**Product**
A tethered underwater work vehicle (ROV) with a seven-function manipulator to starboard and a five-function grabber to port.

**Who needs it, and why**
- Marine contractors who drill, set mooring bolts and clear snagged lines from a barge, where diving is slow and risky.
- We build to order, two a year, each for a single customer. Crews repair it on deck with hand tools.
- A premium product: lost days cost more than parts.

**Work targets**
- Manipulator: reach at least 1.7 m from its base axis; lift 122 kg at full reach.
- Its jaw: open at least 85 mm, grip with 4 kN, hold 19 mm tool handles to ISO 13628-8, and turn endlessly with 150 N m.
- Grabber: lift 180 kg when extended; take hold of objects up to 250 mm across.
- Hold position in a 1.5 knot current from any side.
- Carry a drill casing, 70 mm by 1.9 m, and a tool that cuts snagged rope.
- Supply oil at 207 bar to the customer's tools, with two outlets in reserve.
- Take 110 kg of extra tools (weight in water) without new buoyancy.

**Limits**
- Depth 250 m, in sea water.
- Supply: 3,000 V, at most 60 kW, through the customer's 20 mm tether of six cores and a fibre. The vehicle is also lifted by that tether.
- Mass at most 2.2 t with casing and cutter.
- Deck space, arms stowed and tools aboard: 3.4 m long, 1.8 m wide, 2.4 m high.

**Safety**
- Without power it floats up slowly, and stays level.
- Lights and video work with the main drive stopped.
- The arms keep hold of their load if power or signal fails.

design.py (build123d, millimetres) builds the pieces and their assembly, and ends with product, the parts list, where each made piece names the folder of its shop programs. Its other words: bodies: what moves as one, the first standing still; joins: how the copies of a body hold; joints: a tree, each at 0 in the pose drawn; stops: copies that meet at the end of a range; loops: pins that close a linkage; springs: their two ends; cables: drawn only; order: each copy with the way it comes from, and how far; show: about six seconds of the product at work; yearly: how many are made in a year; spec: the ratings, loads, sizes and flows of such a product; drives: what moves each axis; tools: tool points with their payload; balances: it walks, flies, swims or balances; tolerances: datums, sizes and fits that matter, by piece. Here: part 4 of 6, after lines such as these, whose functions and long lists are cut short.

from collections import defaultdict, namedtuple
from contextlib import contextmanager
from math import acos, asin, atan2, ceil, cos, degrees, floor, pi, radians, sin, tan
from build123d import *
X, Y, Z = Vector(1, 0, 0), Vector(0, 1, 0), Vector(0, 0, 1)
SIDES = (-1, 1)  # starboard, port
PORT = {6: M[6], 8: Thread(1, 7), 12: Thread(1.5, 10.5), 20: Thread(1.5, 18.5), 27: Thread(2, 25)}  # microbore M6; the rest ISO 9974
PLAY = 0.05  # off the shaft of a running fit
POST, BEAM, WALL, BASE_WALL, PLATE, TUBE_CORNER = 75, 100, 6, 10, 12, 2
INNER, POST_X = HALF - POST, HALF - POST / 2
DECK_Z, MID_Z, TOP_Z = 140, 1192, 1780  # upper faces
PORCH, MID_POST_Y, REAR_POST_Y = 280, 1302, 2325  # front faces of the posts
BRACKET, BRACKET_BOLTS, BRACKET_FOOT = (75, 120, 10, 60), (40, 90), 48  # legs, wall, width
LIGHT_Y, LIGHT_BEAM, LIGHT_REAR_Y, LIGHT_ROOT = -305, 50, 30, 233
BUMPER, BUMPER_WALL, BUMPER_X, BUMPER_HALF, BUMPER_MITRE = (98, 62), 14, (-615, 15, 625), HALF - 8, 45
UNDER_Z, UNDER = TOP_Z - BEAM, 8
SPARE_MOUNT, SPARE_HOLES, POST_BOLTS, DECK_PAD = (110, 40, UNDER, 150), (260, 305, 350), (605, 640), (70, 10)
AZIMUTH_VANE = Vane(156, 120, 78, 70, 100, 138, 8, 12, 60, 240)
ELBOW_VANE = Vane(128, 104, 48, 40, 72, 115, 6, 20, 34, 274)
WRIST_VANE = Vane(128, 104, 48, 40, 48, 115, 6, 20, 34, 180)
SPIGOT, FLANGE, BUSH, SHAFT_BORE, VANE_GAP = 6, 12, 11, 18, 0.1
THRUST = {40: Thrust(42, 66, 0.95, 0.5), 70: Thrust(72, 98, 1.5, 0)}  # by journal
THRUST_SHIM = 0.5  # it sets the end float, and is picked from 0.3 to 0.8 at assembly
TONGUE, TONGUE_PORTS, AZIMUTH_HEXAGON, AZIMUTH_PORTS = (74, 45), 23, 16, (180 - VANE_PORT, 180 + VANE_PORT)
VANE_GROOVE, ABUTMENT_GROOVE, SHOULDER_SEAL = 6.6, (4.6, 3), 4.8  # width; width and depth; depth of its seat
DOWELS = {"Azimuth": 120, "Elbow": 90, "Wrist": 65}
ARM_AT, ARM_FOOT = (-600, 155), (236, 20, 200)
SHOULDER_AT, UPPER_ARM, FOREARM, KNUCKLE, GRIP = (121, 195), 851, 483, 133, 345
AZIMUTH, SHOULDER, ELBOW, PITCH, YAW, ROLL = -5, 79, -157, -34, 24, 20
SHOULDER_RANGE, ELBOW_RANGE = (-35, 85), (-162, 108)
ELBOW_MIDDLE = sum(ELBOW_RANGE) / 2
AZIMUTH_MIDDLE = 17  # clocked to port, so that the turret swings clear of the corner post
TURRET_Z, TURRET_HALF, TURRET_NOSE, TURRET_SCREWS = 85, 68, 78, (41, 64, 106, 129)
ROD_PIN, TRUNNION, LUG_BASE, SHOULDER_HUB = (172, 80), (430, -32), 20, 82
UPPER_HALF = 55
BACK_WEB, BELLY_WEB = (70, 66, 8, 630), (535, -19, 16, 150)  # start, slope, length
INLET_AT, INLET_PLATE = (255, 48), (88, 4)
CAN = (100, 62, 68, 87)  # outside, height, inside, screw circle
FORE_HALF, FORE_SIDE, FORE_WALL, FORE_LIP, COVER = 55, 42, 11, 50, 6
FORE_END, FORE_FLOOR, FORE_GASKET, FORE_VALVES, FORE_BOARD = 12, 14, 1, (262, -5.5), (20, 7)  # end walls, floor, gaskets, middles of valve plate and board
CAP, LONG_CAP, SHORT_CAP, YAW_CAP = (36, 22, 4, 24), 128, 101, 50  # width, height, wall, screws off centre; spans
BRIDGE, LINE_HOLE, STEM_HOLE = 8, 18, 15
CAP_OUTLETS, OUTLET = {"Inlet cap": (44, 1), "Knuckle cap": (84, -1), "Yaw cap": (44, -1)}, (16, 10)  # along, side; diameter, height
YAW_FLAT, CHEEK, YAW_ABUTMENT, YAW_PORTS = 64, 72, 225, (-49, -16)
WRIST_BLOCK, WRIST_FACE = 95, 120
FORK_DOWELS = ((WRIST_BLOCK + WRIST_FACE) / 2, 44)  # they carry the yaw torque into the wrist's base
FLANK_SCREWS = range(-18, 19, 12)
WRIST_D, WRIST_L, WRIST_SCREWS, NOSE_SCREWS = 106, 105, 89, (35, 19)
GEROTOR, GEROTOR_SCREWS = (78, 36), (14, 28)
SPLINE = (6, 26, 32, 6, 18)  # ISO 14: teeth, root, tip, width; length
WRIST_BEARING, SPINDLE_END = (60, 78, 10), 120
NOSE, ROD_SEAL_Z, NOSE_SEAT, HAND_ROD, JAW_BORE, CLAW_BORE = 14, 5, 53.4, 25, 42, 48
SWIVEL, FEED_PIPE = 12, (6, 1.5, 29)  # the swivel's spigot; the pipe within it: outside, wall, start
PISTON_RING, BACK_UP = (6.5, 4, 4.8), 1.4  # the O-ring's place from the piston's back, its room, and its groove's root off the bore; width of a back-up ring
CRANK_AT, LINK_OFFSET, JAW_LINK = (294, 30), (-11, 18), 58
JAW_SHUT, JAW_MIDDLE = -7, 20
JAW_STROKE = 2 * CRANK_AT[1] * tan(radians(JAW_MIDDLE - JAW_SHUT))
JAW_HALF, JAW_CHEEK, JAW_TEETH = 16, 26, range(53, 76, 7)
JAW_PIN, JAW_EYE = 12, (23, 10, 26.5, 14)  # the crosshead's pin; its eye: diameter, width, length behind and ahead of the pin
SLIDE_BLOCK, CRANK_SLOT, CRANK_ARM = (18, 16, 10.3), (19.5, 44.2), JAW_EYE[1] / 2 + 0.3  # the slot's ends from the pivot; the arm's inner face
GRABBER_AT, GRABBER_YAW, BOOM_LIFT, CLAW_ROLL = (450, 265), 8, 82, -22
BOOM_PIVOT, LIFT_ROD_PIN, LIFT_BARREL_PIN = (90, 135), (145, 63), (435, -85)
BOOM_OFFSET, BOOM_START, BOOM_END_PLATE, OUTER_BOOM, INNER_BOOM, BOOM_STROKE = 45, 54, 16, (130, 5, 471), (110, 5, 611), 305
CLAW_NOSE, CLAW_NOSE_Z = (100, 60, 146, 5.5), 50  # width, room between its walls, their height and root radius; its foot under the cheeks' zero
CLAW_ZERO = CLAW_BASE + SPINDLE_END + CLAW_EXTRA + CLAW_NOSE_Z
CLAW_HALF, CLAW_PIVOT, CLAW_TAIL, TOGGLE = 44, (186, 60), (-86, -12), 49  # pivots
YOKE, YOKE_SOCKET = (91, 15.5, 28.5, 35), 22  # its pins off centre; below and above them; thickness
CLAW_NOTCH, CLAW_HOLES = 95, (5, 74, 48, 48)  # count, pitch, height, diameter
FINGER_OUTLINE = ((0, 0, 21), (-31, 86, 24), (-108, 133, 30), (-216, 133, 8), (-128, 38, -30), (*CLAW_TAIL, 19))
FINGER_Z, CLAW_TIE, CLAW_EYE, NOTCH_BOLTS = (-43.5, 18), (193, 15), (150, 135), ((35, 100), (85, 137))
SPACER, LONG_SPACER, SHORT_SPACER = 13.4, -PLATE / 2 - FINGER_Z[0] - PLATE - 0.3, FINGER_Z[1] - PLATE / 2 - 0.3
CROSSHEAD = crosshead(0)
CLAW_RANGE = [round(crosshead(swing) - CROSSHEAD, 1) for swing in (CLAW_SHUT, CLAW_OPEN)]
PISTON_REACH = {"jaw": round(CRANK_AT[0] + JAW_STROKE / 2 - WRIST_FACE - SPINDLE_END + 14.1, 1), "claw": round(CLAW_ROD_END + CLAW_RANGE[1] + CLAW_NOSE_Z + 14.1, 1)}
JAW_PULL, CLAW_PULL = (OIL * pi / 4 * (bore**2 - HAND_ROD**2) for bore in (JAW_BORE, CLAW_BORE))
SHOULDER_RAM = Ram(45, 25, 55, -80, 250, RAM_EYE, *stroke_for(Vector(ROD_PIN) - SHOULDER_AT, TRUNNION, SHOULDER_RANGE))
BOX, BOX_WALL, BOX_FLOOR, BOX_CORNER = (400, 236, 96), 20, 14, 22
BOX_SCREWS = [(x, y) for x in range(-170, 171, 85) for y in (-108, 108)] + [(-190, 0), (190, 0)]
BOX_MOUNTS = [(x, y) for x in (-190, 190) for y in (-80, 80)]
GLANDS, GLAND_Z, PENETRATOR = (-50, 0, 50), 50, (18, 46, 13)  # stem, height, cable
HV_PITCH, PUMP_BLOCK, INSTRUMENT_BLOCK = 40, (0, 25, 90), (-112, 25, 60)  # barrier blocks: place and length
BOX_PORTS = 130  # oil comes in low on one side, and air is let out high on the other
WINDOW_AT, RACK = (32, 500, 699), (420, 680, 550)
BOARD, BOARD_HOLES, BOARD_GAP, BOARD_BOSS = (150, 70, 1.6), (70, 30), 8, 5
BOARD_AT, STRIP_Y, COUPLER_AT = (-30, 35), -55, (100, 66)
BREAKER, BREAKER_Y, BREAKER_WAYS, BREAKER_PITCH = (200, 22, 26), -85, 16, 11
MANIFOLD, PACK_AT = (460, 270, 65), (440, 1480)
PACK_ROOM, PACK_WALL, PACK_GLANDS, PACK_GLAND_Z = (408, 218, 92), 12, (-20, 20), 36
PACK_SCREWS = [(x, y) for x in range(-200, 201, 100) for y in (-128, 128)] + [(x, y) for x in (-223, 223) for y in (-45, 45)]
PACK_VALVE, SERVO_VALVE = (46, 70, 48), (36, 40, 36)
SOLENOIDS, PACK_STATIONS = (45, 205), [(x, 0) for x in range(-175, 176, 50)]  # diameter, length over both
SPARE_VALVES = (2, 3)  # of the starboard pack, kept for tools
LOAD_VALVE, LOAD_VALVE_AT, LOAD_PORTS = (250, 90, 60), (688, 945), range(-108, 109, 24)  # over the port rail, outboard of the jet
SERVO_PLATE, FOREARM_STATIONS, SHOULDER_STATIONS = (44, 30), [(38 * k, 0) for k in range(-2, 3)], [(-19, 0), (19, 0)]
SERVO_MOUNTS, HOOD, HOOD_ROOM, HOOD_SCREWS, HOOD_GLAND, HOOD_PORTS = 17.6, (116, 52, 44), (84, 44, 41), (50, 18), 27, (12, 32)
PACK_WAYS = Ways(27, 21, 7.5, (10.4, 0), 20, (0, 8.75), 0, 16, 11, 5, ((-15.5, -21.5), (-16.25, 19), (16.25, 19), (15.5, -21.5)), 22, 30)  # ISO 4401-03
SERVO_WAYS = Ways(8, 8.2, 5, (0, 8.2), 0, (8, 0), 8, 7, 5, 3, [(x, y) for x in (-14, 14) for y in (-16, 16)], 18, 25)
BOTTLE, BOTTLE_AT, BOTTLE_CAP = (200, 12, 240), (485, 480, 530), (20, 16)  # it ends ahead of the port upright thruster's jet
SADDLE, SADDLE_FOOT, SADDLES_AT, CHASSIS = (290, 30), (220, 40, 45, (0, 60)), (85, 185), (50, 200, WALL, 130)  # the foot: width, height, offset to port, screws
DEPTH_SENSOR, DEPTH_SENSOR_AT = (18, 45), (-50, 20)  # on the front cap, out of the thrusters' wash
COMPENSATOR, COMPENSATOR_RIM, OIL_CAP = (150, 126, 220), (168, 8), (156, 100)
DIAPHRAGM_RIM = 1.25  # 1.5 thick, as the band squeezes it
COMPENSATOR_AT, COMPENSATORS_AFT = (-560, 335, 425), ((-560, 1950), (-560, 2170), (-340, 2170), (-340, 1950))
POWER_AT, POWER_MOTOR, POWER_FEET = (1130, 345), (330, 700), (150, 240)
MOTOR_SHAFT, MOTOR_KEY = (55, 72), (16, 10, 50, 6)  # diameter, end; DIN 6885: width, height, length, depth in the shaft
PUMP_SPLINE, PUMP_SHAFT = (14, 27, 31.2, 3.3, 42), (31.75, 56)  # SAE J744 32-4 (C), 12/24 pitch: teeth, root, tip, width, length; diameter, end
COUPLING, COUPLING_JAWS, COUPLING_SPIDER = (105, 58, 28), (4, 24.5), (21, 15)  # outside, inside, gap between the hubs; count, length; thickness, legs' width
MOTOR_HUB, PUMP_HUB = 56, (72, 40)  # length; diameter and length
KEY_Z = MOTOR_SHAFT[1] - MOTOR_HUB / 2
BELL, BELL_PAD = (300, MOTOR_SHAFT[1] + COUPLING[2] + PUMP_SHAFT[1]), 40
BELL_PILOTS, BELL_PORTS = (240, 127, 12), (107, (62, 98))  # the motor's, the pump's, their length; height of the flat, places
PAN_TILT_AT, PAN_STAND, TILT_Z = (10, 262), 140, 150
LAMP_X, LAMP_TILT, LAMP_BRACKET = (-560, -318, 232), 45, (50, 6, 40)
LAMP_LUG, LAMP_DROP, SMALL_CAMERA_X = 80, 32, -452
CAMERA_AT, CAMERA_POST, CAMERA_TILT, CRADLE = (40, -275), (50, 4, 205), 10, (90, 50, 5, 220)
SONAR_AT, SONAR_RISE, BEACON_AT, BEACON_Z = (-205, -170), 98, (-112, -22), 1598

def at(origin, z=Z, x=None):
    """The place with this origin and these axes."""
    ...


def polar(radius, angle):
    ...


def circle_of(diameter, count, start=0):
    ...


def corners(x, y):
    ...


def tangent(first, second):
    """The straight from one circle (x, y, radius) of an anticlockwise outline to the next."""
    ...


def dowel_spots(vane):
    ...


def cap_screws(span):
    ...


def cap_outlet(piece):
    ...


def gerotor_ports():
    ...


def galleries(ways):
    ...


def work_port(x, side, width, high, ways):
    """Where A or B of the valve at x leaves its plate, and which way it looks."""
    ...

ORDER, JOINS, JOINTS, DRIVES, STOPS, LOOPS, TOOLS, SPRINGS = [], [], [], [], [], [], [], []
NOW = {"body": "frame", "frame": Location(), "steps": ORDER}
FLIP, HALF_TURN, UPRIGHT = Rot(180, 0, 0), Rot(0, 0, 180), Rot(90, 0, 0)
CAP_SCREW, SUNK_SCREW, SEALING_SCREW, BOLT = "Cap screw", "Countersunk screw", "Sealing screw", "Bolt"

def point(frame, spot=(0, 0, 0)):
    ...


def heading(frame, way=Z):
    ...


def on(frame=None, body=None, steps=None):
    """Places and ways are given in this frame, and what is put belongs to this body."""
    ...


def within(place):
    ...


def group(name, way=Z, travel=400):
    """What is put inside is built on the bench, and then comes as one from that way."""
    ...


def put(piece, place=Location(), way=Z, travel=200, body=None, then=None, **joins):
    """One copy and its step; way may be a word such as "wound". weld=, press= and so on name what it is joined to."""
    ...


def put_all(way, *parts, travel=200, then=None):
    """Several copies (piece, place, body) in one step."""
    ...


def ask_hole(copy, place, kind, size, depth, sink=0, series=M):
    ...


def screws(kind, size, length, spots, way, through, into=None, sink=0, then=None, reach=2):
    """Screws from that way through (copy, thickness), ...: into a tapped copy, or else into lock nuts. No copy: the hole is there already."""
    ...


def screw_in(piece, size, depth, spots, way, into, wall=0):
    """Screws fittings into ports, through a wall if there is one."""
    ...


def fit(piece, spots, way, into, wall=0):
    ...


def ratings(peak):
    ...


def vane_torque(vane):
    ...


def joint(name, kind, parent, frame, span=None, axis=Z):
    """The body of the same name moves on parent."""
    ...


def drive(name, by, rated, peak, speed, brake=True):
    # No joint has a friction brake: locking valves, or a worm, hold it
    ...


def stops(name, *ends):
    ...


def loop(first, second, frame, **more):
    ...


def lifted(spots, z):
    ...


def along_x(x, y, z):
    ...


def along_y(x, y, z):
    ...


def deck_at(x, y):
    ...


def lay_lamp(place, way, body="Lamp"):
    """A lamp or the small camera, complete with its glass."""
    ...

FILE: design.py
def lay_instruments(beam, tie):
    z, plate_z = TOP_Z - BEAM / 2, UNDER_Z - UNDER
    bumper = put("Bumper", at((0, LIGHT_Y, z), X, Z), -Y)
    screws(CAP_SCREW, 10, 25, [(x, LIGHT_Y - BUMPER_WALL, z) for x in BUMPER_X], -Y, [(bumper, BUMPER_WALL)], beam)
    under = {}
    for piece, x in (("Tool plate", 550), ("Sonar plate", SONAR_AT[0])):
        if piece == "Tool plate":
            under[piece] = put(piece, Pos(x, LIGHT_Y, plate_z), -Y)
        else:
            with group("sonar", -Y, 40):
                under[piece] = put(piece, Pos(x, LIGHT_Y, plate_z))
                put("Sonar guard", at((x + 5, SONAR_AT[1] + 100, plate_z), -Z, X), -Z, weld=under[piece])
        for y, into in ((LIGHT_Y + LIGHT_BEAM / 2, beam), (LIGHT_REAR_Y + LIGHT_BEAM / 2, tie)):
            screws(BOLT, 8, 16, [(x + side * 25, y, plate_z) for side in SIDES], -Z, [(under[piece], UNDER)], into)
    with on(Pos(*SONAR_AT, plate_z)):
        rotator = put_all(-Z, ("Sonar rotator", Location()), ("Sonar shaft", Location(), "sonar pan"), ("Rotator bladder", Location()))
        put("Sonar tie", Pos(0, 0, -26), "tied", tie=rotator[0])
        sleeve = put("Sonar sleeve", Pos(0, 0, -138), -Z, press=rotator[0])  # stretched on, and drawn so
        put("Sonar clip", Pos(0, 0, -108), -Z, clamp=sleeve)
        screws(CAP_SCREW, 6, 20, lifted(circle_of(84, 4, 45), UNDER), Z, [(under["Sonar plate"], UNDER)], rotator[0])
        with on(body="sonar pan"):
            screws(CAP_SCREW, 6, 30, [(side * 9, 0, SONAR_RISE + 56) for side in SIDES], Z, [(put("Sonar head", Pos(0, 0, SONAR_RISE)), 56)], rotator[1], 38)
        joint("sonar pan", "hinge", "frame", NOW["frame"], (-170, 170))
        drive("sonar pan", rotator[:2], 20, 27, 30)
    with within(at((415, LIGHT_REAR_Y, UNDER_Z + 5), -Y, X)):
        screws(BOLT, 8, 16, [(35, 20, UNDER), (-28, 55, UNDER)], Z, [(put("Spare mount", at((-SPARE_MOUNT[0] / 2, 0), -Y, X), travel=50), UNDER)], tie)
    with group("beacon", Z):
        with within(at((BEACON_AT[0], LIGHT_REAR_Y, UNDER_Z + 5), -Y, X)):
            bracket = put("Beacon bracket")
        beacon = put_all(-Y, ("Beacon", Pos(*BEACON_AT, BEACON_Z)), ("Beacon head", Pos(*BEACON_AT, BEACON_Z + 322)))[0]
        put("Beacon clip", Pos(*BEACON_AT, BEACON_Z + 275) * Rot(0, 0, 210), clamp=beacon)
        screws(CAP_SCREW, 6, 20, [(BEACON_AT[0], LIGHT_REAR_Y, BEACON_Z + v) for v in (210, 250)], Y, [(bracket, UNDER)], beacon)
    screws(BOLT, 8, 16, [(BEACON_AT[0] + 225, LIGHT_REAR_Y - UNDER, UNDER_Z + v) for v in (30, 70)], -Y, [(bracket, UNDER)], tie)
    for x, body, tilt in (*((x, "Lamp", LAMP_TILT) for x in LAMP_X), (SMALL_CAMERA_X, "Small camera", 55)):
        y, leg, wall = LIGHT_Y + LIGHT_BEAM / 2, *LAMP_BRACKET[:2]
        with group(body.lower(), -Z, 100):
            bracket = put("Lamp bracket", at((x - 10, y, UNDER_Z), -Y, -X))
            lamp = lay_lamp(Pos(x, y, UNDER_Z - LAMP_DROP) * Rot(90 + tilt, 0, 0) * Pos(0, -LAMP_LUG, 0), X, body)
            screws(CAP_SCREW, 8, 20, [(x - 10 - wall, y, UNDER_Z - LAMP_DROP)], -X, [(bracket, wall)], lamp)
        screws(BOLT, 8, 16, [(x - leg + 2, y, UNDER_Z - wall)], -Z, [(bracket, wall)], beam)
    with group("main camera", -Z):
        plate = put("Camera plate", Pos(CAMERA_AT[0] - 5, LIGHT_Y + 55, plate_z))
        post = put("Camera post", at((*CAMERA_AT, plate_z), -Z, X), -Z, weld=plate)
        with on(CRADLE_FRAME):
            with group("camera cradle", -Y):
                cradle = put("Camera cradle")
                place = Pos(0, -54, -10)
                camera = put_all(-Y, ("Main camera", place), ("Main camera glass", place))[0]
                screws(CAP_SCREW, 6, 16, [(0, CRADLE[2], v) for v in (25, 175)], Y, [(cradle, CRADLE[2])], camera)
            screws(BOLT, 10, 70, [(CRADLE[0] / 2, 32, 100)], X, [(cradle, CRADLE[2]), (post, CAMERA_POST[0])])
    screws(BOLT, 8, 16, [(CAMERA_AT[0] - 5 + side * x, LIGHT_Y + LIGHT_BEAM / 2, plate_z) for side in SIDES for x in (46, 78)], -Z, [(plate, UNDER)], beam)
    return bumper


CRADLE_FRAME = (Pos(CAMERA_AT[0] + CAMERA_POST[0] / 2 + CRADLE[2] - CRADLE[0] / 2, CAMERA_AT[1], UNDER_Z - UNDER - CAMERA_POST[2] + 20)
                * Rot(90 + CAMERA_TILT, 0, 0) * Pos(0, -32, -100))


# ---------------------------------------------------------------- layout: equipment

WINDOW_BOX = at(WINDOW_AT, -Y, X)
PACKS = [at((side * PACK_AT[0], PACK_AT[1], DECK_Z), Z, Y) for side in SIDES]
PACK_CEILING = Pos(0, 0, MANIFOLD[2] + 2 + PACK_ROOM[2] + BOX_FLOOR) * FLIP
LOAD_VALVES, RELIEF = at((*LOAD_VALVE_AT, DECK_Z), Z, -Y), Pos(-330, 2335, DECK_Z)
TERMINATION_BOX = at((450, 2050, DECK_Z), Z, Y)
TRANSFORMER, RESERVOIR = Pos(32, 880, DECK_Z), Pos(-8, 700, DECK_Z + RACK[1] + PLATE)
FILTERS = [Pos(x, y, DECK_Z) for x, y in ((-90, 2340), (90, 2340), (-282, 460))]
POWER = along_y(0, POWER_AT[0] + POWER_MOTOR[1], POWER_AT[1])
BOTTLE_FRONT, BOTTLE_REAR = at(BOTTLE_AT, -Y, X), along_y(BOTTLE_AT[0], BOTTLE_AT[1] + BOTTLE[2], BOTTLE_AT[2])
BOTTLE_GLANDS, BOTTLE_EARTH = ((-46, 22), (20, 58), (46, 22), (-20, 58)), (0, -62)
EARTH_AT = (530, 748, DECK_Z)
PAN = Pos(*PAN_TILT_AT, DECK_Z + PAN_STAND)
TILT = PAN * at((0, 0, TILT_Z), -X, -Y)
TOOL_VALVE = PAN * at((0, -35, -50), -Y, X)


def lay_board(into):
    """A driver board and its terminal strip, on the floor of a box."""
    with within(Pos(*BOARD_AT, BOX_FLOOR)):
        spacers = put_all(Z, *(("Board spacer", Pos(x, y, 0)) for x, y in corners(*BOARD_HOLES)))
        board = put("Driver board", Pos(0, 0, BOARD_GAP))
        screws(CAP_SCREW, 3, 16, lifted(corners(*BOARD_HOLES), BOARD_GAP + BOARD[2]), Z, [(board, BOARD[2]), (spacers[0], BOARD_GAP)], into)
    strip = put("Terminal strip", Pos(0, STRIP_Y, BOX_FLOOR))
    screws(CAP_SCREW, 3, 16, [(side * 110, STRIP_Y, BOX_FLOOR + 10) for side in SIDES], Z, [(strip, 10)], into)


def lay_module(piece, length, place, into):
    with within(place):
        screws(CAP_SCREW, 5, 10, [(side * (length / 2 + 7), 0, 5) for side in SIDES], Z, [(put(piece), 5)], into)


def lay_earth(place, into):
    with within(place):
        screws(BOLT, 6, 10, [(0, 0, 2)], Z, [(put("Earth lug"), 2)], into)


def lay_oil_box(ends):
    """The open box with its oil ports. ends: what is screwed into the three holes of each end."""
    box = put("Oil box")
    for side, pieces in zip(SIDES, ends):
        for piece, y in zip(pieces, GLANDS):
            screw_in(piece, 20, BOX_WALL + 1, [(side * BOX[0] / 2, y, GLAND_Z)], X * side, box)
    for piece, side, z in (("Port fitting", -1, 26), ("Port plug", 1, 84)):
        screw_in(piece, 12, BOX_WALL + 1, [(side * BOX_PORTS, side * BOX[1] / 2, z)], Y * side, box)
    return box, put("Box gasket", Pos(0, 0, BOX[2]))


def lay_pack_cover():
    """It comes off upward, with the pack on the deck. Oil comes in at its aft end; the plugs drain and bleed it."""
    end, top = PACK_ROOM[0] / 2 + PACK_WALL, PACK_ROOM[2] + BOX_FLOOR
    cover = put("Pack cover")
    with within(Pos(0, 0, top) * FLIP):
        lay_board(cover)
    screw_in("Port fitting", 12, PACK_WALL + 1, [(end, 0, 70)], X, cover)
    screw_in("Port plug", 12, PACK_WALL + 1, [(end, 0, 24)], X, cover)
    screw_in("Port plug", 12, BOX_FLOOR + 1, [(170, 0, top)], Z, cover)
    return cover


def lay_valves(piece, length, width, high, stations, ways, gallery, outlet, inlets=(-1, -1), spare=()):
    """A plate with its plugs, fittings and valves. inlets: the end at which each gallery has its hose."""
    plate, (valve, body) = put(piece), ("Pack valve", PACK_VALVE[2]) if ways is PACK_WAYS else ("Servo valve", ways.grip)
    for inlet, (y, z) in zip(inlets, galleries(ways)):
        for end, kind in ((-inlet, "plug"), (inlet, "fitting")):
            fit(f"{gallery} {kind}", [(end * length / 2, y, z)], X * end, plate)
    for k, ((x, y), copy) in enumerate(zip(stations, put_all(Z, *((valve, Pos(x, y, high)) for x, y in stations)))):
        screws(CAP_SCREW, ways.screw, ways.length, [(x + u, y + v, high + body) for u, v in ways.screws], Z, [(copy, body)], plate, body - ways.grip)
        for side in SIDES:
            spot, way = work_port(x, side, width, high, ways)
            fit("Work plug" if k in spare else outlet, [spot], way, plate)
    return plate


def lay_compensator(place, mount, thickness, middle="Port plug"):
    high = COMPENSATOR[2]
    with within(place * Pos(0, 0, PLATE)):
        with group("compensator", travel=30):
            shell = put("Compensator shell")
            base = put("Compensator base", Pos(0, 0, -PLATE), -Z)
            screws(SUNK_SCREW, 5, 25, lifted(circle_of(138, 4, 45), -PLATE), -Z, [(base, PLATE)], shell)
            spring = put("Compensator spring", travel=300)
            SPRINGS.append({"copy": spring, "from": ["frame", point(NOW["frame"])], "to": ["frame", point(NOW["frame"], (0, 0, high - 10))]})
            put("Compensator piston", Pos(0, 0, high - 60))
            put("Diaphragm", Pos(0, 0, high))
            cap = put("Compensator cap", Pos(0, 0, high + DIAPHRAGM_RIM))
            with within(Pos(0, 0, high) * Rot(0, 0, 50)):
                halves = [put("Band clamp", half, way, 100, clamp=[shell, cap]) for half, way in ((Location(), -Y), (HALF_TURN, Y))]
                screws(CAP_SCREW, 5, 30, [(side * (COMPENSATOR_RIM[0] / 2 + 9), -6, 0.75) for side in SIDES], -Y, [(half, 6) for half in halves])
            screw_in("Hose stud", 12, 19, [(side * 40, 0, high + DIAPHRAGM_RIM + OIL_CAP[1]) for side in SIDES], Z, cap)
            for piece, y in ((middle, 0), ("Fill coupler", -40), ("Vent valve", 40)):
                screw_in(piece, 12, 19, [(0, y, high + DIAPHRAGM_RIM + OIL_CAP[1])], Z, cap)
        screws(CAP_SCREW, 8, 20, [(side * 30, 0, -PLATE - thickness) for side in SIDES], -Z, [(mount, thickness)], base)


def lay_chassis(cap):
    screw_in("Penetrator", 20, sum(BOTTLE_CAP) + 1, lifted(BOTTLE_GLANDS, BOTTLE_CAP[0]), Z, cap)
    for z, way in ((BOTTLE_CAP[0], Z), (-BOTTLE_CAP[1], -Z)):
        lay_earth(at((*BOTTLE_EARTH, z), way), cap)
    with within(at((0, 3, -BOTTLE_CAP[1]), X, -Y)):
        chassis = put("Bottle chassis", way=Y)
        screws(CAP_SCREW, 6, 16, [(30, WALL, side * 35) for side in SIDES], Y, [(chassis, WALL)], cap)
        for piece, length, x, way in (("Power supply", 150, WALL, X), ("Multiplexer", 110, 0, -X)):
            lay_module(piece, length, at((x, 108, 0), way, Y), chassis)


def lay_hub(piece, end, outside, z, seat):
    """A coupling hub, flush with its shaft's end; its set screw bears at the radius seat."""
    hub = put(piece, Pos(0, 0, end), body="pump")
    ask_hole(hub, at((0, outside / 2, z), Y), "tapped", 10, ceil(outside / 2 - seat))
    put("Set screw", at((0, seat + 20, z), Y), Y, 30, "pump")


def lay_power_unit():
    """A jaw coupling, keyed to the motor and splined to the pump, runs in the oil of the bell housing."""
    motor = put_all(Z, ("Pump motor", Location()), ("Pump motor shaft", Location(), "pump"))
    keyway = MOTOR_SHAFT[0] / 2 - MOTOR_KEY[3]
    put("Bell O ring", Pos(0, 0, BELL_PILOTS[2] / 2))
    put("Motor key", at((0, keyway, KEY_Z), Y, Z), Y, body="pump")
    lay_hub("Motor hub", MOTOR_SHAFT[1], COUPLING[0], KEY_Z, keyway + MOTOR_KEY[1])
    put("Coupling spider", Pos(0, 0, MOTOR_SHAFT[1] + COUPLING[2] / 2), body="pump")
    bell = put("Bell housing")
    screws(CAP_SCREW, 12, 45, lifted(circle_of(276, 4, 45), 16), Z, [(bell, 16)], motor[0])
    for piece, z in zip(("Port plug", "Port fitting"), BELL_PORTS[1]):  # to bleed, and from the motor's compensator
        screw_in(piece, 12, 16, [(0, BELL_PORTS[0], z)], Y, bell)
    with group("pump"), within(Pos(0, 0, BELL[1]) * Rot(0, 180, 0)):
        pump = put_all(Z, ("Pump", Location()), ("Pump shaft", Location(), "pump"))
        put("Pump O ring", Pos(0, 0, BELL_PILOTS[2] / 2))
        lay_hub("Pump hub", PUMP_SHAFT[1], PUMP_HUB[0], PUMP_SHAFT[1] - 26, PUMP_SPLINE[2] / 2)
    screws(CAP_SCREW, 16, 40, lifted(circle_of(181, 2), BELL[1] + 20), Z, [(pump[0], 20)], bell)
    return motor

def lay_equipment():
    deck = "Aft deck-1"
    with on(POWER):
        with group("power unit", Y):
            motor = lay_power_unit()
        feet = [(x, DECK_Z + 20 - POWER_AT[1], z - POWER_MOTOR[1] / 2) for x, z in corners(*POWER_FEET)]
        screws(CAP_SCREW, 12, 45, feet, Y, [(motor[0], 20)], deck)
    joint("pump", "hinge", "frame", POWER)
    drive("pump", motor, 300, 600, 10500, False)
    for frame, spare, entries in zip(PACKS, (SPARE_VALVES, ()), (("Penetrator", "Penetrator"), ("Penetrator", "Work plug"))):
        with on(frame):
            with group("valve pack"):
                plate = lay_valves("Pack manifold", *MANIFOLD, PACK_STATIONS, PACK_WAYS, "Gallery", "Work fitting", SIDES, spare)
                gasket = put("Pack gasket", Pos(0, 0, MANIFOLD[2]))
                with within(Pos(0, 0, MANIFOLD[2] + 2)):
                    with group("pack cover"):
                        cover = lay_pack_cover()
                    screws(CAP_SCREW, 6, 25, lifted(PACK_SCREWS, PACK_WALL), Z, [(cover, PACK_WALL), (gasket, 2)], plate)
                with within(PACK_CEILING):
                    for piece, y in zip(entries, PACK_GLANDS):
                        screw_in(piece, 20, PACK_WALL + 1, [(-PACK_ROOM[0] / 2 - PACK_WALL, y, PACK_GLAND_Z)], -X, cover)
            screws(CAP_SCREW, 10, 25, lifted(corners(200, 96), -PLATE), -Z, [(deck, PLATE)], plate)
    lay_module("Load valve", LOAD_VALVE[0], LOAD_VALVES, deck)
    lay_module("Relief valve", 80, RELIEF, deck)
    lay_earth(Pos(EARTH_AT), deck)
    with on(TERMINATION_BOX):
        with group("termination box"):
            box, gasket = lay_oil_box((("Penetrator", "Work plug", "Power penetrator"), ("Work plug", "Tether penetrator", "Power penetrator")))
            earth = Pos(100, -20, BOX_FLOOR)
            lay_earth(earth, box)
            ask_hole(box, earth, "tapped", 6, 9)  # a short thread, so that the floor stays tight under the drill's point
            for piece, (x, y, length) in (("Barrier block", PUMP_BLOCK), ("Instrument block", INSTRUMENT_BLOCK)):
                lay_module(piece, length, Pos(x, y, BOX_FLOOR), box)
            lay_module("Fibre splice", 120, Pos(0, -68, BOX_FLOOR), box)
            lid = put("Box lid", Pos(0, 0, BOX[2] + 2))
            screws(CAP_SCREW, 6, 20, lifted(BOX_SCREWS, BOX[2] + 2 + WALL), Z, [(lid, WALL), (gasket, 2)], box)
        screws(BOLT, 8, 30, lifted(BOX_MOUNTS, -PLATE), -Z, [(deck, PLATE)], box)
    with on(TRANSFORMER):
        screws(BOLT, 10, 20, lifted(corners(154, 100), 10), Z, [(put("Transformer"), 10)], deck)
    for frame in FILTERS:
        with on(frame):
            screws(CAP_SCREW, 8, 20, [(-54, 0, 10), (54, 0, 10)], Z, [(put("Oil filter"), 10)], deck_at(*point(frame)[:2]))
    for spot in COMPENSATORS_AFT:
        lay_compensator(Pos(*spot, DECK_Z), deck, PLATE)

    x, y = WINDOW_AT[:2]
    with group("rack", travel=900):
        tray = put("Rack tray", Pos(x, y + RACK[2] / 2, DECK_Z + RACK[1]))
        frames = [at((x, face, DECK_Z), way, Z.cross(way)) for face, way in ((y, Y), (y + RACK[2] - PLATE, Y))]
        legs = [put("Rack frame", frame, -Z, weld=tray) for frame in frames]
    for frame, leg in zip(frames, legs):
        for side in SIDES:
            with on(frame * at((side * (RACK[0] / 2 - 23), 0, PLATE), -X, Z)):
                bracket = put("Post bracket", way=X, travel=20)
                screws(BOLT, 10, 20, [(BRACKET[2], v, 0) for v in BRACKET_BOLTS], X, [(bracket, BRACKET[2])], leg)
                screws(BOLT, 10, 20, [(BRACKET_FOOT, BRACKET[2], 0)], Y, [(bracket, BRACKET[2])], deck_at(x, frame.position.Y))
    with on(WINDOW_BOX):
        with group("junction box"):
            box, gasket = lay_oil_box([["Penetrator"] * 3] * 2)
            lay_board(box)
            lay_module("Video coupler", 60, Pos(*COUPLER_AT, BOX_FLOOR), box)
            lay_module("Branch breaker", BREAKER[0], Pos(0, BREAKER_Y, BOX_FLOOR), box)
            window, rim = put("Box window", Pos(0, 0, BOX[2] + 2)), put("Window rim", Pos(0, 0, BOX[2] + 12))
            screws(CAP_SCREW, 6, 30, lifted(BOX_SCREWS, BOX[2] + 12 + WALL), Z, [(rim, WALL), (window, 10), (gasket, 2)], box)
        screws(BOLT, 8, 30, lifted(BOX_MOUNTS, -PLATE), -Z, [(legs[0], PLATE)], box)
    with on(RESERVOIR):
        screws(CAP_SCREW, 8, 20, lifted(corners(136, 100), 10), Z, [(put("Reservoir"), 10)], tray)

    x, y, z = BOTTLE_AT
    seats = [at((x, y + v + SADDLE[1], z), -Y, X) for v in SADDLES_AT]
    saddles = [put("Bottle saddle", seat) for seat in seats]
    for seat, saddle in zip(seats, saddles):
        _, sill, _, spots = SADDLE_FOOT
        screws(CAP_SCREW, 8, 50, [point(seat, (u, DECK_Z + sill - z, SADDLE[1] / 2)) for u in spots], Z, [(saddle, sill)], "Grabber deck-1")
    with group("electronics bottle"):
        tube = put("Bottle tube", along_y(x, y, z))
        for piece, frame in (("Bottle front cap", BOTTLE_FRONT), ("Bottle rear cap", BOTTLE_REAR)):
            with on(frame):
                with group(piece.lower()):
                    cap = put(piece)
                    put("Bottle O ring", Pos(0, 0, -8), -Z)
                    if frame is BOTTLE_REAR:
                        lay_chassis(cap)
                    else:
                        screw_in("Depth sensor", 12, 15, [(*DEPTH_SENSOR_AT, BOTTLE_CAP[0])], Z, cap)
                screws(CAP_SCREW, 5, 30, lifted(circle_of(BOTTLE[0] - BOTTLE[1] - 1, 4, 45), BOTTLE_CAP[0]), Z, [(cap, BOTTLE_CAP[0])], tube)
    for seat, saddle in zip(seats, saddles):
        with on(seat):
            strap = put("Bottle strap", way=Y, clamp=tube)
            screws(CAP_SCREW, 8, 50, [(side * (SADDLE[0] / 2 - 12), 25, SADDLE[1] / 2) for side in SIDES], Y, [(strap, 26)], saddle)

    with on(PAN):
        with group("pan and tilt"):
            stand = put("Pan stand", at((35, -35, -PAN_STAND / 2), -X, Z))
            tilt = PAN.inverse() * TILT
            unit = put_all(Z, ("Pan base", Location()), ("Pan head", Location(), "camera pan"), ("Tilt shaft", tilt, "camera tilt"))
            screws(CAP_SCREW, 8, 20, [(side * 20, 0, -BASE_WALL) for side in SIDES], -Z, [(stand, BASE_WALL)], unit[0])
            with on(TILT, "camera tilt"):
                plate, place = put("Tilt plate", Pos(0, 0, 62)), at((0, 0, 114), X, -Z)
                camera = put_all(Z, ("Pilot camera", place), ("Pilot camera glass", place))[0]
                screws(CAP_SCREW, 6, 25, [(0, side * 44, 76) for side in SIDES], Z, [(camera, 8), (plate, WALL)], unit[2])
                lamp = lay_lamp(at((25, 72 + LAMP_LUG, 78), X, Z), Z)
                screws(CAP_SCREW, 8, 20, [(25, 72, 62)], -Z, [(plate, WALL)], lamp)
        screws(BOLT, 10, 20, [(side * 20, 15, BASE_WALL - PAN_STAND) for side in SIDES], Z, [(stand, BASE_WALL)], "Porch deck-1")
    with on(TOOL_VALVE):
        screws(CAP_SCREW, 6, 20, [(side * 18, 0, -BASE_WALL) for side in SIDES], -Z, [(stand, BASE_WALL)], put("Tool valve", travel=30))
    joint("camera pan", "hinge", "frame", PAN, (-60, 60))
    joint("camera tilt", "hinge", "camera pan", TILT, (-65, 25))
    drive("camera pan", unit[:2], 20, 27, 30)
    drive("camera tilt", unit[1:], 20, 27, 30)


def lay_front_compensator(post):
    x, y, z = COMPENSATOR_AT
    with group("compensator bracket", X, 60):
        bracket = put("Compensator bracket", along_x(-INNER, PORCH + POST / 2 + 5, z + 170))
        shelf = put("Compensator shelf", Pos(x, y, z), X, weld=bracket)
    screws(BOLT, 10, 100, [(UNDER - INNER, PORCH + POST / 2 - 12, z + v) for v in (60, 330)], X, [(bracket, UNDER), (post, POST)])
    lay_compensator(Pos(x, y, z), shelf, UNDER, "Hose stud")  # its third stud serves the manipulator


# ---------------------------------------------------------------- layout: manipulator
# A link's frame has x along it, y to its back and z to starboard; the azimuth's and the yaw's have z along their axes.

ARM_BASE = Pos(*ARM_AT, DECK_Z + ARM_FOOT[1]) * Rot(0, 0, -90)
TURRET = ARM_BASE * Rot(0, 0, AZIMUTH)
TURRET_SIDE = TURRET * UPRIGHT
UPPER = TURRET_SIDE * Pos(*SHOULDER_AT) * Rot(0, 0, SHOULDER)
FORE = UPPER * Pos(UPPER_ARM, 0) * Rot(0, 0, ELBOW)
PITCHED = FORE * Pos(FOREARM, 0) * Rot(0, 0, PITCH)
YAW_AXIS = PITCHED * Pos(KNUCKLE, 0) * Rot(-90, 0, 0)
YAWED = YAW_AXIS * Rot(0, 0, YAW)
WRIST = YAWED * Pos(WRIST_FACE, 0) * Rot(0, 90, 0)
HAND = WRIST * Rot(0, 0, ROLL)
JAW = HAND * at((0, 0, -WRIST_FACE), Y, Z)


def web_frame(web):
    x, y, slope, length = web
    return at(Vector(x, y) + polar(length / 2, slope), polar(1, slope - 90), polar(1, slope))


def lay_vane(size, vane, housing_piece, housing_place, frame, shaft_frame, shaft_body, bridged=()):
    """A vane actuator on the bench; frame's x points at the abutment. bridged: screws of the second plate that come with a bridge. Gives housing, shaft and plates."""
    kind = "Azimuth " if vane is AZIMUTH_VANE else ""
    with on(housing_place):
        housing = put(housing_piece)
    with on(shaft_frame, shaft_body), group("vane shaft"):
        shaft = put(f"{size} vane shaft")
        put(f"{size} vane seal", way=-X)
    with on(frame):
        with group("abutment"):
            stop = put(f"{size} abutment")
            put(f"{size} abutment seal", way="opened")  # stretched over it
            for spot in dowel_spots(vane):
                put(f"Dowel 8x{DOWELS[size]}", Pos(*spot, -DOWELS[size] / 2), press=stop)
        plates = []
        for side, later in ((Location(), ()), (FLIP, bridged)):
            with within(side * Pos(0, 0, vane.length / 2)):
                with group("end plate"):
                    plates.append(put(f"{kind}end plate".capitalize()))
                    put(f"Bush {vane.journal}", Pos(0, 0, SHOULDER_SEAL + 0.1), -Z, press=plates[-1])
                    put(f"Shaft seal {vane.journal}", way=-Z, press=plates[-1])
                    put(f"Plate O ring {vane.bore}", Pos(0, 0, 3), -Z)
                spots = [spot for k, spot in enumerate(circle_of(vane.circle, vane.count)) if k not in later]
                screws(CAP_SCREW, vane.screw, 20, lifted(spots, SPIGOT + FLANGE), Z, [(plates[-1], FLANGE)], housing, vane.screw + 0.2)
                if vane is not AZIMUTH_VANE or side is FLIP:
                    # The stack is measured dry, and the shim picked so that the washer bears before the vane's end does. Both are bonded with retaining compound.
                    seat = SPIGOT + FLANGE - THRUST[vane.journal].recess
                    shim = put(f"Thrust shim {vane.journal}", Pos(0, 0, seat), glue=plates[-1])
                    put(f"Thrust washer {vane.journal}", Pos(0, 0, seat + THRUST_SHIM), glue=shim)
    return housing, shaft, plates


def vane_joint(name, parent, frame, vane, middle, shaft):
    """middle: from the joint's pose to the middle of its swing."""
    ends = [middle + side * vane.swing / 2 for side in SIDES]
    joint(name, "hinge", parent, frame, ends)
    stops(name, *((end, [shaft, shaft.replace("vane shaft", "abutment")]) for end in ends))


def lay_resolver(shaft, shaft_body, seat, gap):
    """The frame lies on the inner face of the stator's seat, gap above the shaft's end."""
    rotor, stator = put_all(Z, ("Resolver rotor", Pos(0, 0, -gap), shaft_body), ("Resolver stator", Location()), travel=80)
    JOINS.extend(([rotor, shaft, "glue"], [stator, seat, "glue"]))


def lay_can(into, shaft, shaft_body, gap):
    can = put("Resolver can", travel=30)
    screws(CAP_SCREW, 5, 50, lifted(circle_of(CAN[3], 4, 45), CAN[1]), Z, [(can, CAN[1])], into, CAN[1] - 42)
    lay_resolver(shaft, shaft_body, can, gap)
    put("Can lid", Pos(0, 0, CAN[1] - 8), travel=20, press=can)


def lay_cap(piece, span, place, into, under=()):
    with within(place):
        cap = put(piece, travel=30)
        screws(CAP_SCREW, 5, 16 if under else 12, lifted(cap_screws(span), 6), Z, [(cap, 6), *under], into)
        if piece in CAP_OUTLETS:
            spot, way = cap_outlet(piece)
            put("Grommet", at(spot, way), way, 15, press=cap)


def lay_pin(piece, diameter, length, place, into):
    with within(place):
        screws(CAP_SCREW, 5, 16, [(side * (diameter / 2 + 6.5), 0, 5) for side in SIDES], Z, [(put(piece, travel=length + 2), 5)], into)


def lay_ram(name, ram, barrel_on, barrel_pin, rod_on, rod_pin, way, travel=80):
    """A cylinder between two pins, each given as a frame; way is in the barrel's coordinates."""
    reach = rod_pin.position - barrel_pin.position
    frame = at(barrel_pin.position, heading(barrel_pin), reach)
    barrel, piston = f"{name.lower()} barrel", f"{name.lower()} rod"
    with on(frame):
        pair = put_all(way, (f"{name} cylinder", Location(), barrel), (f"{name} cylinder rod", Pos(reach.length, 0), piston), travel=travel)
    span = (ram.shut - reach.length, ram.shut + ram.stroke - reach.length)
    joint(barrel, "hinge", barrel_on, frame)
    joint(piston, "slide", barrel, frame, span, X)
    stops(piston, (span[0], pair), (span[1], pair))
    loop(piston, rod_on, rod_pin)
    return pair


def lay_wrist(kind, base, thickness, fittings, roll, piston_body, turned, extra, piston_at):
    """Gerotor, housing, bearings, spindle and jaw piston on a base plate. Gives the spindle and the piston."""
    motor = put_all(Z, ("Gerotor motor", Location()), ("Gerotor shaft", turned * Pos(0, 0, GEROTOR[1]), roll))
    screws(CAP_SCREW, 6, 25, lifted(corners(*GEROTOR_SCREWS), -thickness), -Z, [(base, thickness)], motor[0], thickness - 13)
    fit(fittings, gerotor_ports(), -Z, motor[0], thickness)  # a socket reaches each through the base
    put("Motor O ring", Pos(0, 0, 6))
    put("Swivel O ring", Pos(0, 0, GEROTOR[1] + SPLINE[4] + 5), body=roll)
    put(f"{piston_body.capitalize()} feed pipe", Pos(0, 0, FEED_PIPE[2]), body=roll, glue=motor[1])
    with group("wrist bearings"):
        housing, rings = put(f"{kind} housing"), []
        for z, way in ((55, -Z), (WRIST_L + extra - 17, Z)):  # back to back
            seat = at((0, 0, z), way, X)
            rings.append(put_all(way, ("Wrist bearing inner", seat, roll), ("Wrist bearing outer", seat), ("Wrist bearing balls", seat)))
            JOINS.append([rings[-1][1], housing, "press"])
        put("Wrist seal", Pos(0, 0, WRIST_L + extra - 6), press=housing)
        shaft = put(f"{kind} spindle", turned, body=roll, press=[inner for inner, *_ in rings])
        put("Circlip", turned * Pos(0, 0, 43), -Z, body=roll, snap=shaft)
    screws(CAP_SCREW, 6, 25, lifted(circle_of(WRIST_SCREWS, 4, 45), -thickness), -Z, [(base, thickness)], housing, thickness - 13)
    with on(NOW["frame"] * turned, piston_body), group("jaw piston"):
        piston = put(f"{piston_body.capitalize()} piston", Pos(0, 0, piston_at))
        back, (middle, room, _) = Pos(0, 0, piston_at - PISTON_REACH[piston_body]), PISTON_RING
        put(f"{piston_body.capitalize()} O ring", back * Pos(0, 0, middle), -Z)
        for z in (middle - room / 2 - BACK_UP, middle + room / 2):
            put(f"{piston_body.capitalize()} back-up ring", back * Pos(0, 0, z), "opened")
        ask_hole(piston, back * FLIP, "tapped", 12, 13, series=PORT)
        put("Pipe gland", back, -Z)
    joint(roll, "hinge", NOW["body"], NOW["frame"])
    drive(roll, motor, 170, 195, 210)  # 60 cc at 207 bar
    return shaft, piston


def lay_nose(piece, spots, shaft):
    put("Nose O ring", Pos(0, 0, -0.75))
    with group(piece.lower()):
        nose = put(piece)
        put("Rod seal", Pos(0, 0, ROD_SEAL_Z), -Z, press=nose)
    screws(CAP_SCREW, 8, 20, lifted(spots, NOSE), Z, [(nose, NOSE)], shaft, 8)
    return nose


def lay_hand():
    pin = CRANK_AT[0] - JAW_STROKE / 2
    with on(WRIST, "wrist yaw"):
        base = put("Wrist base")
        shaft, piston = lay_wrist("Wrist", base, WRIST_FACE - WRIST_BLOCK, "Banjo fitting", "wrist roll", "jaw", Rot(0, 0, ROLL), 0, pin - WRIST_FACE)
    with on(HAND * Pos(0, 0, SPINDLE_END), "wrist roll"):
        nose = lay_nose("Jaw nose", corners(*NOSE_SCREWS[::-1]), shaft)
    joint("jaw", "slide", "wrist roll", HAND, (0, JAW_STROKE))
    stops("jaw", (0, [piston, shaft]), (JAW_STROKE, [piston, nose]))
    drive("jaw", [shaft, piston], *ratings(JAW_PULL), 16)  # on the rod side: 4,400 N and more between the fingers
    for name, frame in (("upper", JAW), ("lower", JAW * FLIP)):
        pivot = frame * Pos(*CRANK_AT)
        swung, tip, offset = Rot(0, 0, JAW_SHUT), Pos(*polar(JAW_LINK, JAW_SHUT)), Pos(*LINK_OFFSET)
        slider = Pos(-JAW_STROKE / 2, -CRANK_AT[1], CRANK_ARM + 0.2) * Rot(0, 0, JAW_SHUT - JAW_MIDDLE - 90)
        with on(pivot):
            for piece, place, body in (("Jaw crank", Location(), f"{name} crank"), ("Jaw link", offset, f"{name} link")):
                with on(body=body), group(piece.lower(), Y, 200):
                    lever = put(piece, place * swung)
                    for x in (0, JAW_LINK):
                        put("Bush 8", place * swung * Pos(x, 0, -15), press=lever)
                    if piece == "Jaw crank":
                        put("Slide block", slider, body=f"{name} block")
                put("Dowel 8x50", place * Pos(0, 0, -25), body="wrist roll", press=nose)
            finger = put("Jaw finger", tip, X, body=f"{name} finger")
            for place in (tip, tip * offset):
                put("Dowel 8x50", place * Pos(0, 0, -25), body=f"{name} finger", press=finger)
        joint(f"{name} crank", "hinge", "wrist roll", pivot)
        joint(f"{name} link", "hinge", "wrist roll", pivot * offset)
        joint(f"{name} finger", "hinge", f"{name} crank", pivot * tip)
        loop(f"{name} link", f"{name} finger", pivot * tip * offset)
        middle = pivot * slider * Pos(0, 0, SLIDE_BLOCK[2] / 2)
        joint(f"{name} block", "slide", f"{name} crank", middle, (CRANK_AT[1] - Vector(JAW_STROKE / 2, CRANK_AT[1]).length - 1, 1), X)
        loop(f"{name} block", "jaw", middle)
    with on(JAW):
        put(f"Dowel {JAW_PIN}x32", Pos(pin, 0, -JAW_HALF), body="jaw", press=piston)
    TOOLS.append({"on": finger, "at": point(JAW, (GRIP, -1, 0)), "payload_kg": 122})
    return base


def lay_knuckle():
    """The yaw actuator with the wrist in its forks."""
    with on(body="wrist pitch"):
        housing, shaft, _ = lay_vane("Wrist", WRIST_VANE, "Yaw housing", YAW_AXIS, YAW_AXIS * Rot(0, 0, YAW_ABUTMENT), YAWED * Rot(0, 0, YAW_ABUTMENT), "wrist yaw", (2, 3))
        with on(YAW_AXIS):
            fit("Line fitting", [(x, -YAW_FLAT, 0) for x in YAW_PORTS], -Y, housing)
    with on(YAWED, "wrist yaw"):
        sides = (Pos(0, 0, FORE_SIDE + 1), FLIP * Pos(0, 0, FORE_SIDE + 1))
        forks = [put("Upper yaw fork", sides[0]), put("Lower yaw fork", sides[1], -Z)]
        with group("hand", X):
            base = lay_hand()
        for fork, side in zip(forks, sides):
            with within(side):
                for edge in SIDES:
                    put("Dowel 10x24", Pos(FORK_DOWELS[0], edge * FORK_DOWELS[1], -PLATE), travel=30, press=[fork, base])
                screws(SUNK_SCREW, 8, 25, [(SHORT_CAP + 3, y, PLATE) for y in (-20, 20)], Z, [(fork, PLATE)], base)
        lay_cap("Short cap", SHORT_CAP, sides[0] * Pos(0, 0, PLATE), forks[0])
    with on(WRIST, "wrist yaw"):
        screws(CAP_SCREW, 5, 10, [(x, WRIST_D / 2 + 2, -6) for x in FLANK_SCREWS], Y, [], base)  # for a tool's bracket
        camera = put("Wrist camera", way=-X)
        for side in SIDES:
            screws(CAP_SCREW, 5, 16, [(*polar(WRIST_D / 2 + 9, 180 + side * 40), 50)], polar(1, 180 + side * 40), [(camera, 9)], "Wrist housing-1", 1)
    with on(YAW_AXIS * HALF_TURN * FLIP * Pos(0, 0, FORE_SIDE + PLATE + 2), "wrist pitch"):
        bridge = put("Yaw bridge")
        spots = [(*polar(WRIST_VANE.circle / 2, side * 180 / WRIST_VANE.count), BRIDGE) for side in SIDES]
        screws(SUNK_SCREW, 6, 45, spots, Z, [(bridge, BRIDGE + PLATE + 2), (None, FLANGE)], housing)
        lay_resolver(shaft, "wrist yaw", bridge, 1)
        lay_cap("Yaw cap", YAW_CAP, Pos(0, 0, BRIDGE), bridge)
    vane_joint("wrist yaw", "wrist pitch", YAW_AXIS, WRIST_VANE, -YAW, shaft)
    drive("wrist yaw", [housing, shaft], *ratings(vane_torque(WRIST_VANE)), 60)
    return housing


def lay_forearm():
    """The forearm with its two actuators, valves and board, and all that it carries. Gives forearm and elbow shaft."""
    far = FORE * Pos(FOREARM, 0) * HALF_TURN
    with on(FORE, "elbow"):
        forearm, shafts = put("Forearm"), []
        for name, size, vane, piece, frame, shaft_frame, body, speed in (
                ("elbow", "Elbow", ELBOW_VANE, "Elbow housing", FORE, UPPER * Pos(UPPER_ARM, 0) * Rot(0, 0, ELBOW_MIDDLE), "shoulder", 45),
                ("wrist pitch", "Wrist", WRIST_VANE, "Pitch housing", far, PITCHED * HALF_TURN, "wrist pitch", 60)):
            with on(frame):
                for side in SIDES:
                    put("Stem seal", at((TONGUE[0] + 2, side * TONGUE_PORTS, 0), X), -X, press=forearm)
                with group(f"{name} actuator", -X):
                    housing, shaft, _ = lay_vane(size, vane, piece, frame, frame, shaft_frame, body)
                count = vane.length // 24 + 2
                for side in SIDES:
                    screws(CAP_SCREW, 6, 16, [(60, side * FORE_HALF, 14 * (k - (count - 1) / 2)) for k in range(count)], Y * side,
                           [(forearm, FORE_HALF - TONGUE[1])], housing, 3)
                fit("Bulkhead fitting", [(TONGUE[0], side * TONGUE_PORTS, 0) for side in SIDES], X, housing, FORE_END)  # they seal on the tongue itself
            shafts.append(shaft)
            drive(name, [housing, shaft], *ratings(vane_torque(vane)), speed)
        for x in (LONG_CAP, FOREARM - SHORT_CAP):
            put("Line gland", Pos(x, 0, 1 - FORE_SIDE), -Z, press=forearm)
        x, z = FORE_VALVES
        with group("forearm valves"), within(at((x, FORE_WALL - FORE_HALF, z), Y, X)):
            plate = lay_valves("Arm manifold", 200, *SERVO_PLATE, FOREARM_STATIONS, SERVO_WAYS, "Small", "Banjo fitting")
        screws(SEALING_SCREW, 5, 20, [(x + side * 57, -FORE_HALF, z + side * SERVO_MOUNTS) for side in SIDES], -Y, [(forearm, FORE_WALL)], plate)
        screw_in("Small plug", 8, FORE_WALL + 1, [(x, -FORE_HALF, 22) for x in (110, FOREARM - 110)], -Y, forearm)  # to fill and to bleed
        for name, place, columns in (("Port", Pos(268, 0, -FORE_SIDE) * FLIP, (-78, 0, 78)), ("Starboard", Pos(FOREARM / 2, 0, FORE_SIDE), (-150, -50, 50, 150))):
            gasket = put(f"{name} forearm gasket", place, heading(place))
            with within(place * Pos(0, 0, FORE_GASKET)):
                if name == "Starboard":
                    with group("arm controller"):
                        cover = put("Starboard forearm cover")
                        with within(Pos(*FORE_BOARD, -BOARD_BOSS) * FLIP):
                            screws(CAP_SCREW, 3, 6, lifted(corners(*BOARD_HOLES), BOARD[2]), Z, [(put("Servo board"), BOARD[2])], cover)
                else:
                    cover = put("Port forearm cover")
                spots = [(x, side * (FORE_HALF - 6.5), COVER) for x in columns for side in SIDES]
                screws(CAP_SCREW, 5, 12, spots, Z, [(cover, COVER), (gasket, FORE_GASKET)], forearm, 3)
    with on(PITCHED, "wrist pitch"):
        cheeks = {-1: put("Port pitch cheek", way=-Z)}
        with group("knuckle", Z):
            housing = lay_knuckle()
        cheeks[1] = put("Starboard pitch cheek")
        for side in SIDES:
            screws(SUNK_SCREW, 8, 20, [(x, y, side * CHEEK) for x in (77, 96) for y in (-18, 18)], Z * side, [(cheeks[side], CHEEK - YAW_FLAT)], housing)
        lay_cap("Knuckle cap", LONG_CAP, Pos(0, 0, CHEEK), cheeks[1])
    with on(far * FLIP * Pos(0, 0, FORE_SIDE + PLATE + 2), "elbow"):
        bridge = put("Pitch bridge")
        screws(CAP_SCREW, 6, 25, [(x, y, BRIDGE) for x in (80, 111) for y in (-37, 37)], Z, [(bridge, BRIDGE + PLATE + 2)], forearm, 4)
        lay_resolver(shafts[1], "wrist pitch", bridge, 1)
        lay_cap("Short cap", SHORT_CAP, Pos(0, 0, BRIDGE), bridge)
    vane_joint("wrist pitch", "elbow", PITCHED, WRIST_VANE, -PITCH, shafts[1])
    return forearm, shafts[0]

def lay_manipulator():
    middle, clocked = Pos(0, 0, TURRET_Z), Rot(0, 0, 180 + AZIMUTH_MIDDLE)
    with on(ARM_BASE):
        with group("azimuth actuator", travel=100):
            with on(body="azimuth"):
                housing, shaft, plates = lay_vane("Azimuth", AZIMUTH_VANE, "Azimuth housing", TURRET * middle, TURRET * middle * HALF_TURN, ARM_BASE * middle * clocked, "frame")
                with on(TURRET * middle):
                    for angle in AZIMUTH_PORTS:
                        fit("Line fitting", [polar(AZIMUTH_VANE.d / 2, angle)], polar(1, angle), housing)
            with on(TURRET * Pos(0, 0, TURRET_Z + AZIMUTH_VANE.length / 2 + SPIGOT + FLANGE), "azimuth"):
                lay_can(plates[0], shaft, "frame", 0.3)
            flange, foot = put("Azimuth flange", clocked, -Z), put("Manipulator foot", Pos(0, 0, -ARM_FOOT[1]), -Z)
            screws(CAP_SCREW, 12, 30, lifted(circle_of(46, 6, AZIMUTH_MIDDLE), -ARM_FOOT[1]), -Z, [(foot, ARM_FOOT[1])], shaft, 12.2)
            screws(CAP_SCREW, 10, 25, lifted(circle_of(112, 6, AZIMUTH_MIDDLE + 30), -ARM_FOOT[1]), -Z, [(foot, ARM_FOOT[1])], flange, 10.2)
        for spot, into in zip(circle_of(ARM_FOOT[2], 6), ("Porch member-1", *["Manipulator doubler-1"] * 3, *["Base rail-1"] * 2)):
            screws(CAP_SCREW, 10, 45, [spot], Z, [(foot, ARM_FOOT[1]), ("Porch deck-1", PLATE)], into, then=Y * 150 if spot[1] > 1 else None)
    with on(TURRET_SIDE, "azimuth"):
        lug, sides = put("Cylinder lug", way=X, travel=50), {}
        screws(CAP_SCREW, 10, 35, [(TURRET_NOSE + 2 + LUG_BASE, TURRET_Z + y, z) for y, z in corners(27, 40)], X, [(lug, LUG_BASE)], housing)
        for side in SIDES:
            z = side * (TURRET_HALF + PLATE / 2) - PLATE / 2
            with group("turret plate", Z * side, 40):
                sides[side] = put("Turret plate", Pos(0, 0, z))
                put("Bush 40", Pos(*SHOULDER_AT, side * (TURRET_HALF - 0.8 + BUSH / 2) - BUSH / 2), press=sides[side])
            face = side * (TURRET_HALF + PLATE)
            screws(CAP_SCREW, 12, 25, [(60, v, face) for v in TURRET_SCREWS], Z * side, [(sides[side], PLATE)], housing)
            screws(CAP_SCREW, 10, 25, [(TURRET_NOSE + 2 + LUG_BASE / 2, TURRET_Z + v, face) for v in (-28, 28)], Z * side, [(sides[side], PLATE)], lug)
    with on(UPPER, "shoulder"):
        with group("arm", -Y, 300):
            forearm, elbow_shaft = lay_forearm()
            walls = {-1: put("Port upper arm plate", Pos(0, 0, -UPPER_HALF), -Z, PLATE + 0.5, then=Y * 400)}
            with group("back web"), within(web_frame(BACK_WEB)):
                back = put("Back web")
                with group("shoulder valves"), within(Pos(170, 0, PLATE) * HALF_TURN):
                    plate = lay_valves("Shoulder manifold", *HOOD[:2], SERVO_PLATE[1], SHOULDER_STATIONS, SERVO_WAYS, "Small", "Line fitting")
                    gasket = put("Hood gasket", Pos(0, 0, SERVO_PLATE[1]))
                    with within(Pos(0, 0, SERVO_PLATE[1] + FORE_GASKET)):
                        hood = put("Valve hood")
                        screws(CAP_SCREW, 5, 50, lifted(corners(*HOOD_SCREWS), HOOD[2]), Z, [(hood, HOOD[2]), (gasket, FORE_GASKET)], plate, 5)
                        put("Line gland", at((1 - HOOD[0] / 2, 0, HOOD_GLAND), X), -X, press=hood)
                        for piece, z in zip(("Small fitting", "Small plug"), HOOD_PORTS):  # from the compensator, and to bleed
                            screw_in(piece, 8, (HOOD[0] - HOOD_ROOM[0]) // 2 + 1, [(HOOD[0] / 2, 0, z)], X, hood)
                screws(SEALING_SCREW, 5, 20, [(170, side * SERVO_MOUNTS, 0) for side in SIDES], -Z, [(back, PLATE)], plate)
            belly, hub = put("Belly web", web_frame(BELLY_WEB)), put("Shoulder hub")
            ram = lay_ram("Shoulder", SHOULDER_RAM, "shoulder", UPPER * Pos(*TRUNNION), "azimuth", TURRET_SIDE * Pos(*ROD_PIN), Z)
            walls[1] = put("Starboard upper arm plate", Pos(0, 0, UPPER_HALF))
            for side in SIDES:
                face = side * (UPPER_HALF + PLATE)
                for web, copy, spots in ((BACK_WEB, back, range(-285, 300, 114)), (BELLY_WEB, belly, (-55, 0, 55))):
                    screws(SUNK_SCREW, 6, 25, [(*point(web_frame(web), (x, 0, PLATE / 2))[:2], face) for x in spots], Z * side, [(walls[side], PLATE)], copy)
                screws(SUNK_SCREW, 8, 25, lifted(circle_of(64, 4, 45), face), Z * side, [(walls[side], PLATE)], hub)
                put("Bush 25", at((*TRUNNION, face), -Z * side), Z * side, press=walls[side])
            lay_cap("Long cap", LONG_CAP, Pos(UPPER_ARM, 0, UPPER_HALF + PLATE) * Rot(0, 0, 142), walls[1])
            lay_cap("Inlet cap", YAW_CAP, INLET, walls[-1], [(put("Inlet plate", INLET, -Z, 30), INLET_PLATE[1])])
            with on(FORE * FLIP * Pos(0, 0, UPPER_HALF + PLATE + 1), "elbow"):
                bridge = put("Elbow bridge")
                screws(CAP_SCREW, 6, 30, [(163, y, BRIDGE) for y in (-33, -11, 11, 33)], Z, [(bridge, BRIDGE + UPPER_HALF + PLATE + 1 - FORE_SIDE)], forearm, 10.5)
                lay_resolver(elbow_shaft, "shoulder", bridge, 1)
                lay_cap("Long cap", LONG_CAP, Pos(0, 0, BRIDGE), bridge)
        pin = put("Shoulder pin")
        with within(at((0, 0, 0), polar(1, 65))):
            ask_hole(hub, Pos(0, 0, SHOULDER_HUB / 2), "tapped", 10, 25)
            put("Set screw", Pos(0, 0, 40 - PLAY / 2), travel=80)
    with on(TURRET_SIDE, "azimuth"):
        lay_pin("Rod pin", 20, 62, Pos(*ROD_PIN, 30), lug)
        with within(Pos(*SHOULDER_AT, TURRET_HALF + PLATE)):
            screws(CAP_SCREW, 5, 16, lifted(circle_of(CAN[3], 4, 45), COVER), Z, [(put("Shoulder cover"), COVER)], sides[1])
        with within(Pos(*SHOULDER_AT, -TURRET_HALF - PLATE) * FLIP):
            lay_can(sides[-1], pin, "shoulder", 0.2)
    vane_joint("azimuth", "frame", TURRET, AZIMUTH_VANE, AZIMUTH_MIDDLE - AZIMUTH, shaft)
    joint("shoulder", "hinge", "azimuth", UPPER, [end - SHOULDER for end in SHOULDER_RANGE])
    joint("elbow", "hinge", "shoulder", FORE, [end - ELBOW for end in ELBOW_RANGE])
    drive("azimuth", [housing, shaft], *ratings(vane_torque(AZIMUTH_VANE)), 30)
    drive("shoulder", ram, 3700, 4050, 30)  # with the arm level; the cylinder's lever leaves 2,490 fully down and 1,800 fully up


INLET = Pos(*INLET_AT, -UPPER_HALF - PLATE - INLET_PLATE[1]) * HALF_TURN * FLIP


# ---------------------------------------------------------------- layout: grabber

GRABBER_BASE = Pos(*GRABBER_AT, DECK_Z) * Rot(0, 0, -90)
SWUNG = GRABBER_BASE * Rot(0, 0, GRABBER_YAW)
BOOM = SWUNG * UPRIGHT * Pos(*BOOM_PIVOT) * Rot(0, 0, BOOM_LIFT)
BOOM_AXIS = BOOM * at((0, BOOM_OFFSET, 0), X, Y)
CLAW = BOOM_AXIS * Rot(0, 0, CLAW_ROLL) * Pos(0, 0, CLAW_ZERO) * UPRIGHT


def lay_claw(shaft, piston):
    with on(CLAW * Rot(-90, 0, 0) * Pos(0, 0, -CLAW_NOSE_Z), "claw roll"):
        nose = lay_nose("Claw nose", corners(*NOSE_SCREWS), shaft)
    joint("claw", "slide", "claw roll", CLAW, CLAW_RANGE, Y)
    stops("claw", (CLAW_RANGE[0], [piston, shaft]), (CLAW_RANGE[1], [piston, nose]))
    drive("claw", [shaft, piston], *ratings(CLAW_PULL), 30)  # on the rod side: 4,400 N and more at each finger, on all work from 19 to 273
    with on(CLAW, "claw"):
        yoke = put("Claw yoke", Pos(0, CROSSHEAD), Y)
        screws(CAP_SCREW, 12, 25, [(0, CROSSHEAD + YOKE[2])], Y, [(yoke, YOKE[1] + YOKE[2] - YOKE_SOCKET)], piston, 12)
    with on(CLAW, "claw roll"):
        cheeks = {}
        for name, side in (("rear", Location()), ("front", Rot(0, 180, 0))):
            finger, link, pivot, root = f"{name} claw finger", f"{name} toggle", CLAW * side * Pos(*CLAW_PIVOT), CLAW * side * Pos(YOKE[0], CROSSHEAD)
            with on(pivot, finger), group("claw finger", X, 300):
                plates, backs = [put("Claw finger", Pos(0, 0, FINGER_Z[0]))], []
                for k, piece in enumerate(("Claw heel", "Claw back")):
                    start, end = tangent(*FINGER_OUTLINE[k:k + 2])
                    out = (end - start).rotate(Axis.Z, -90)
                    backs.append(put(piece, at((start + end) / 2 + Z * (sum(FINGER_Z) + PLATE) / 2, out, end - start), out, weld=plates[0]))
                plates.append(put("Claw finger", Pos(0, 0, FINGER_Z[1]), weld=backs))
                for plate, z, way in zip(plates, FINGER_Z, (-Z, Z)):
                    put("Bush 20", Pos(0, 0, z), way, press=plate)
                start = Vector(YOKE[0], CROSSHEAD) - CLAW_PIVOT
                with on(body=link), group("toggle link", -Y), within(at(start - Z * PLATE / 2, Z, Vector(CLAW_TAIL) - start)):
                    bar = put("Toggle link")
                    put("Bush 16", press=bar)
                    put("Bush 20", Pos(TOGGLE, 0), press=bar)
                put("Toggle spacer", Pos(*CLAW_TAIL, FINGER_Z[0] + PLATE + 0.15), -Y)
                put("Toggle shim", Pos(*CLAW_TAIL, PLATE / 2 + 0.15), -Y)
                put("Dowel 20x70", Pos(*CLAW_TAIL, FINGER_Z[0] + 1.75), press=plates)
            with on(root, "claw"):
                put("Dowel 16x35", Pos(0, 0, -YOKE[3] / 2), press=yoke)
            with on(pivot, "claw roll"):
                put("Finger spacer", Pos(0, 0, CLAW_HALF - SPACER - 0.3), travel=20)
            joint(finger, "hinge", "claw roll", pivot)
            joint(link, "hinge", "claw", root)
            loop(link, finger, pivot * Pos(*CLAW_TAIL))
        for side in (Location(), Rot(0, 180, 0)):
            with within(side * Pos(0, 0, CLAW_HALF)):
                cheeks[side] = put("Claw cheek")
                screws(SUNK_SCREW, 10, 25, [(u, -18, PLATE) for u in (-37.5, -12.5, 12.5, 37.5)], Z, [(cheeks[side], PLATE)], nose)
                screws(BOLT, 6, 10, [(end * u, v, PLATE) for u, v in NOTCH_BOLTS for end in SIDES], Z, [], cheeks[side])  # for soft pads in the notch
        for end in SIDES:
            bar = put("Claw tie", Pos(end * CLAW_TIE[0], CLAW_TIE[1]) * Rot(0, 90, 0) * Pos(0, 0, -10), X * end)
            for face, cheek in zip((1, -1), cheeks.values()):
                screws(SUNK_SCREW, 8, 25, [(end * CLAW_TIE[0], CLAW_TIE[1], face * (CLAW_HALF + PLATE))], Z * face, [(cheek, PLATE)], bar)
        for side, cheek in cheeks.items():
            put("Claw pin", side * Pos(*CLAW_PIVOT, -CLAW_HALF - PLATE), heading(side), press=cheek)
    TOOLS.append({"on": cheek, "at": point(CLAW, (0, CLAW_NOTCH + 45, 0)), "payload_kg": 180})
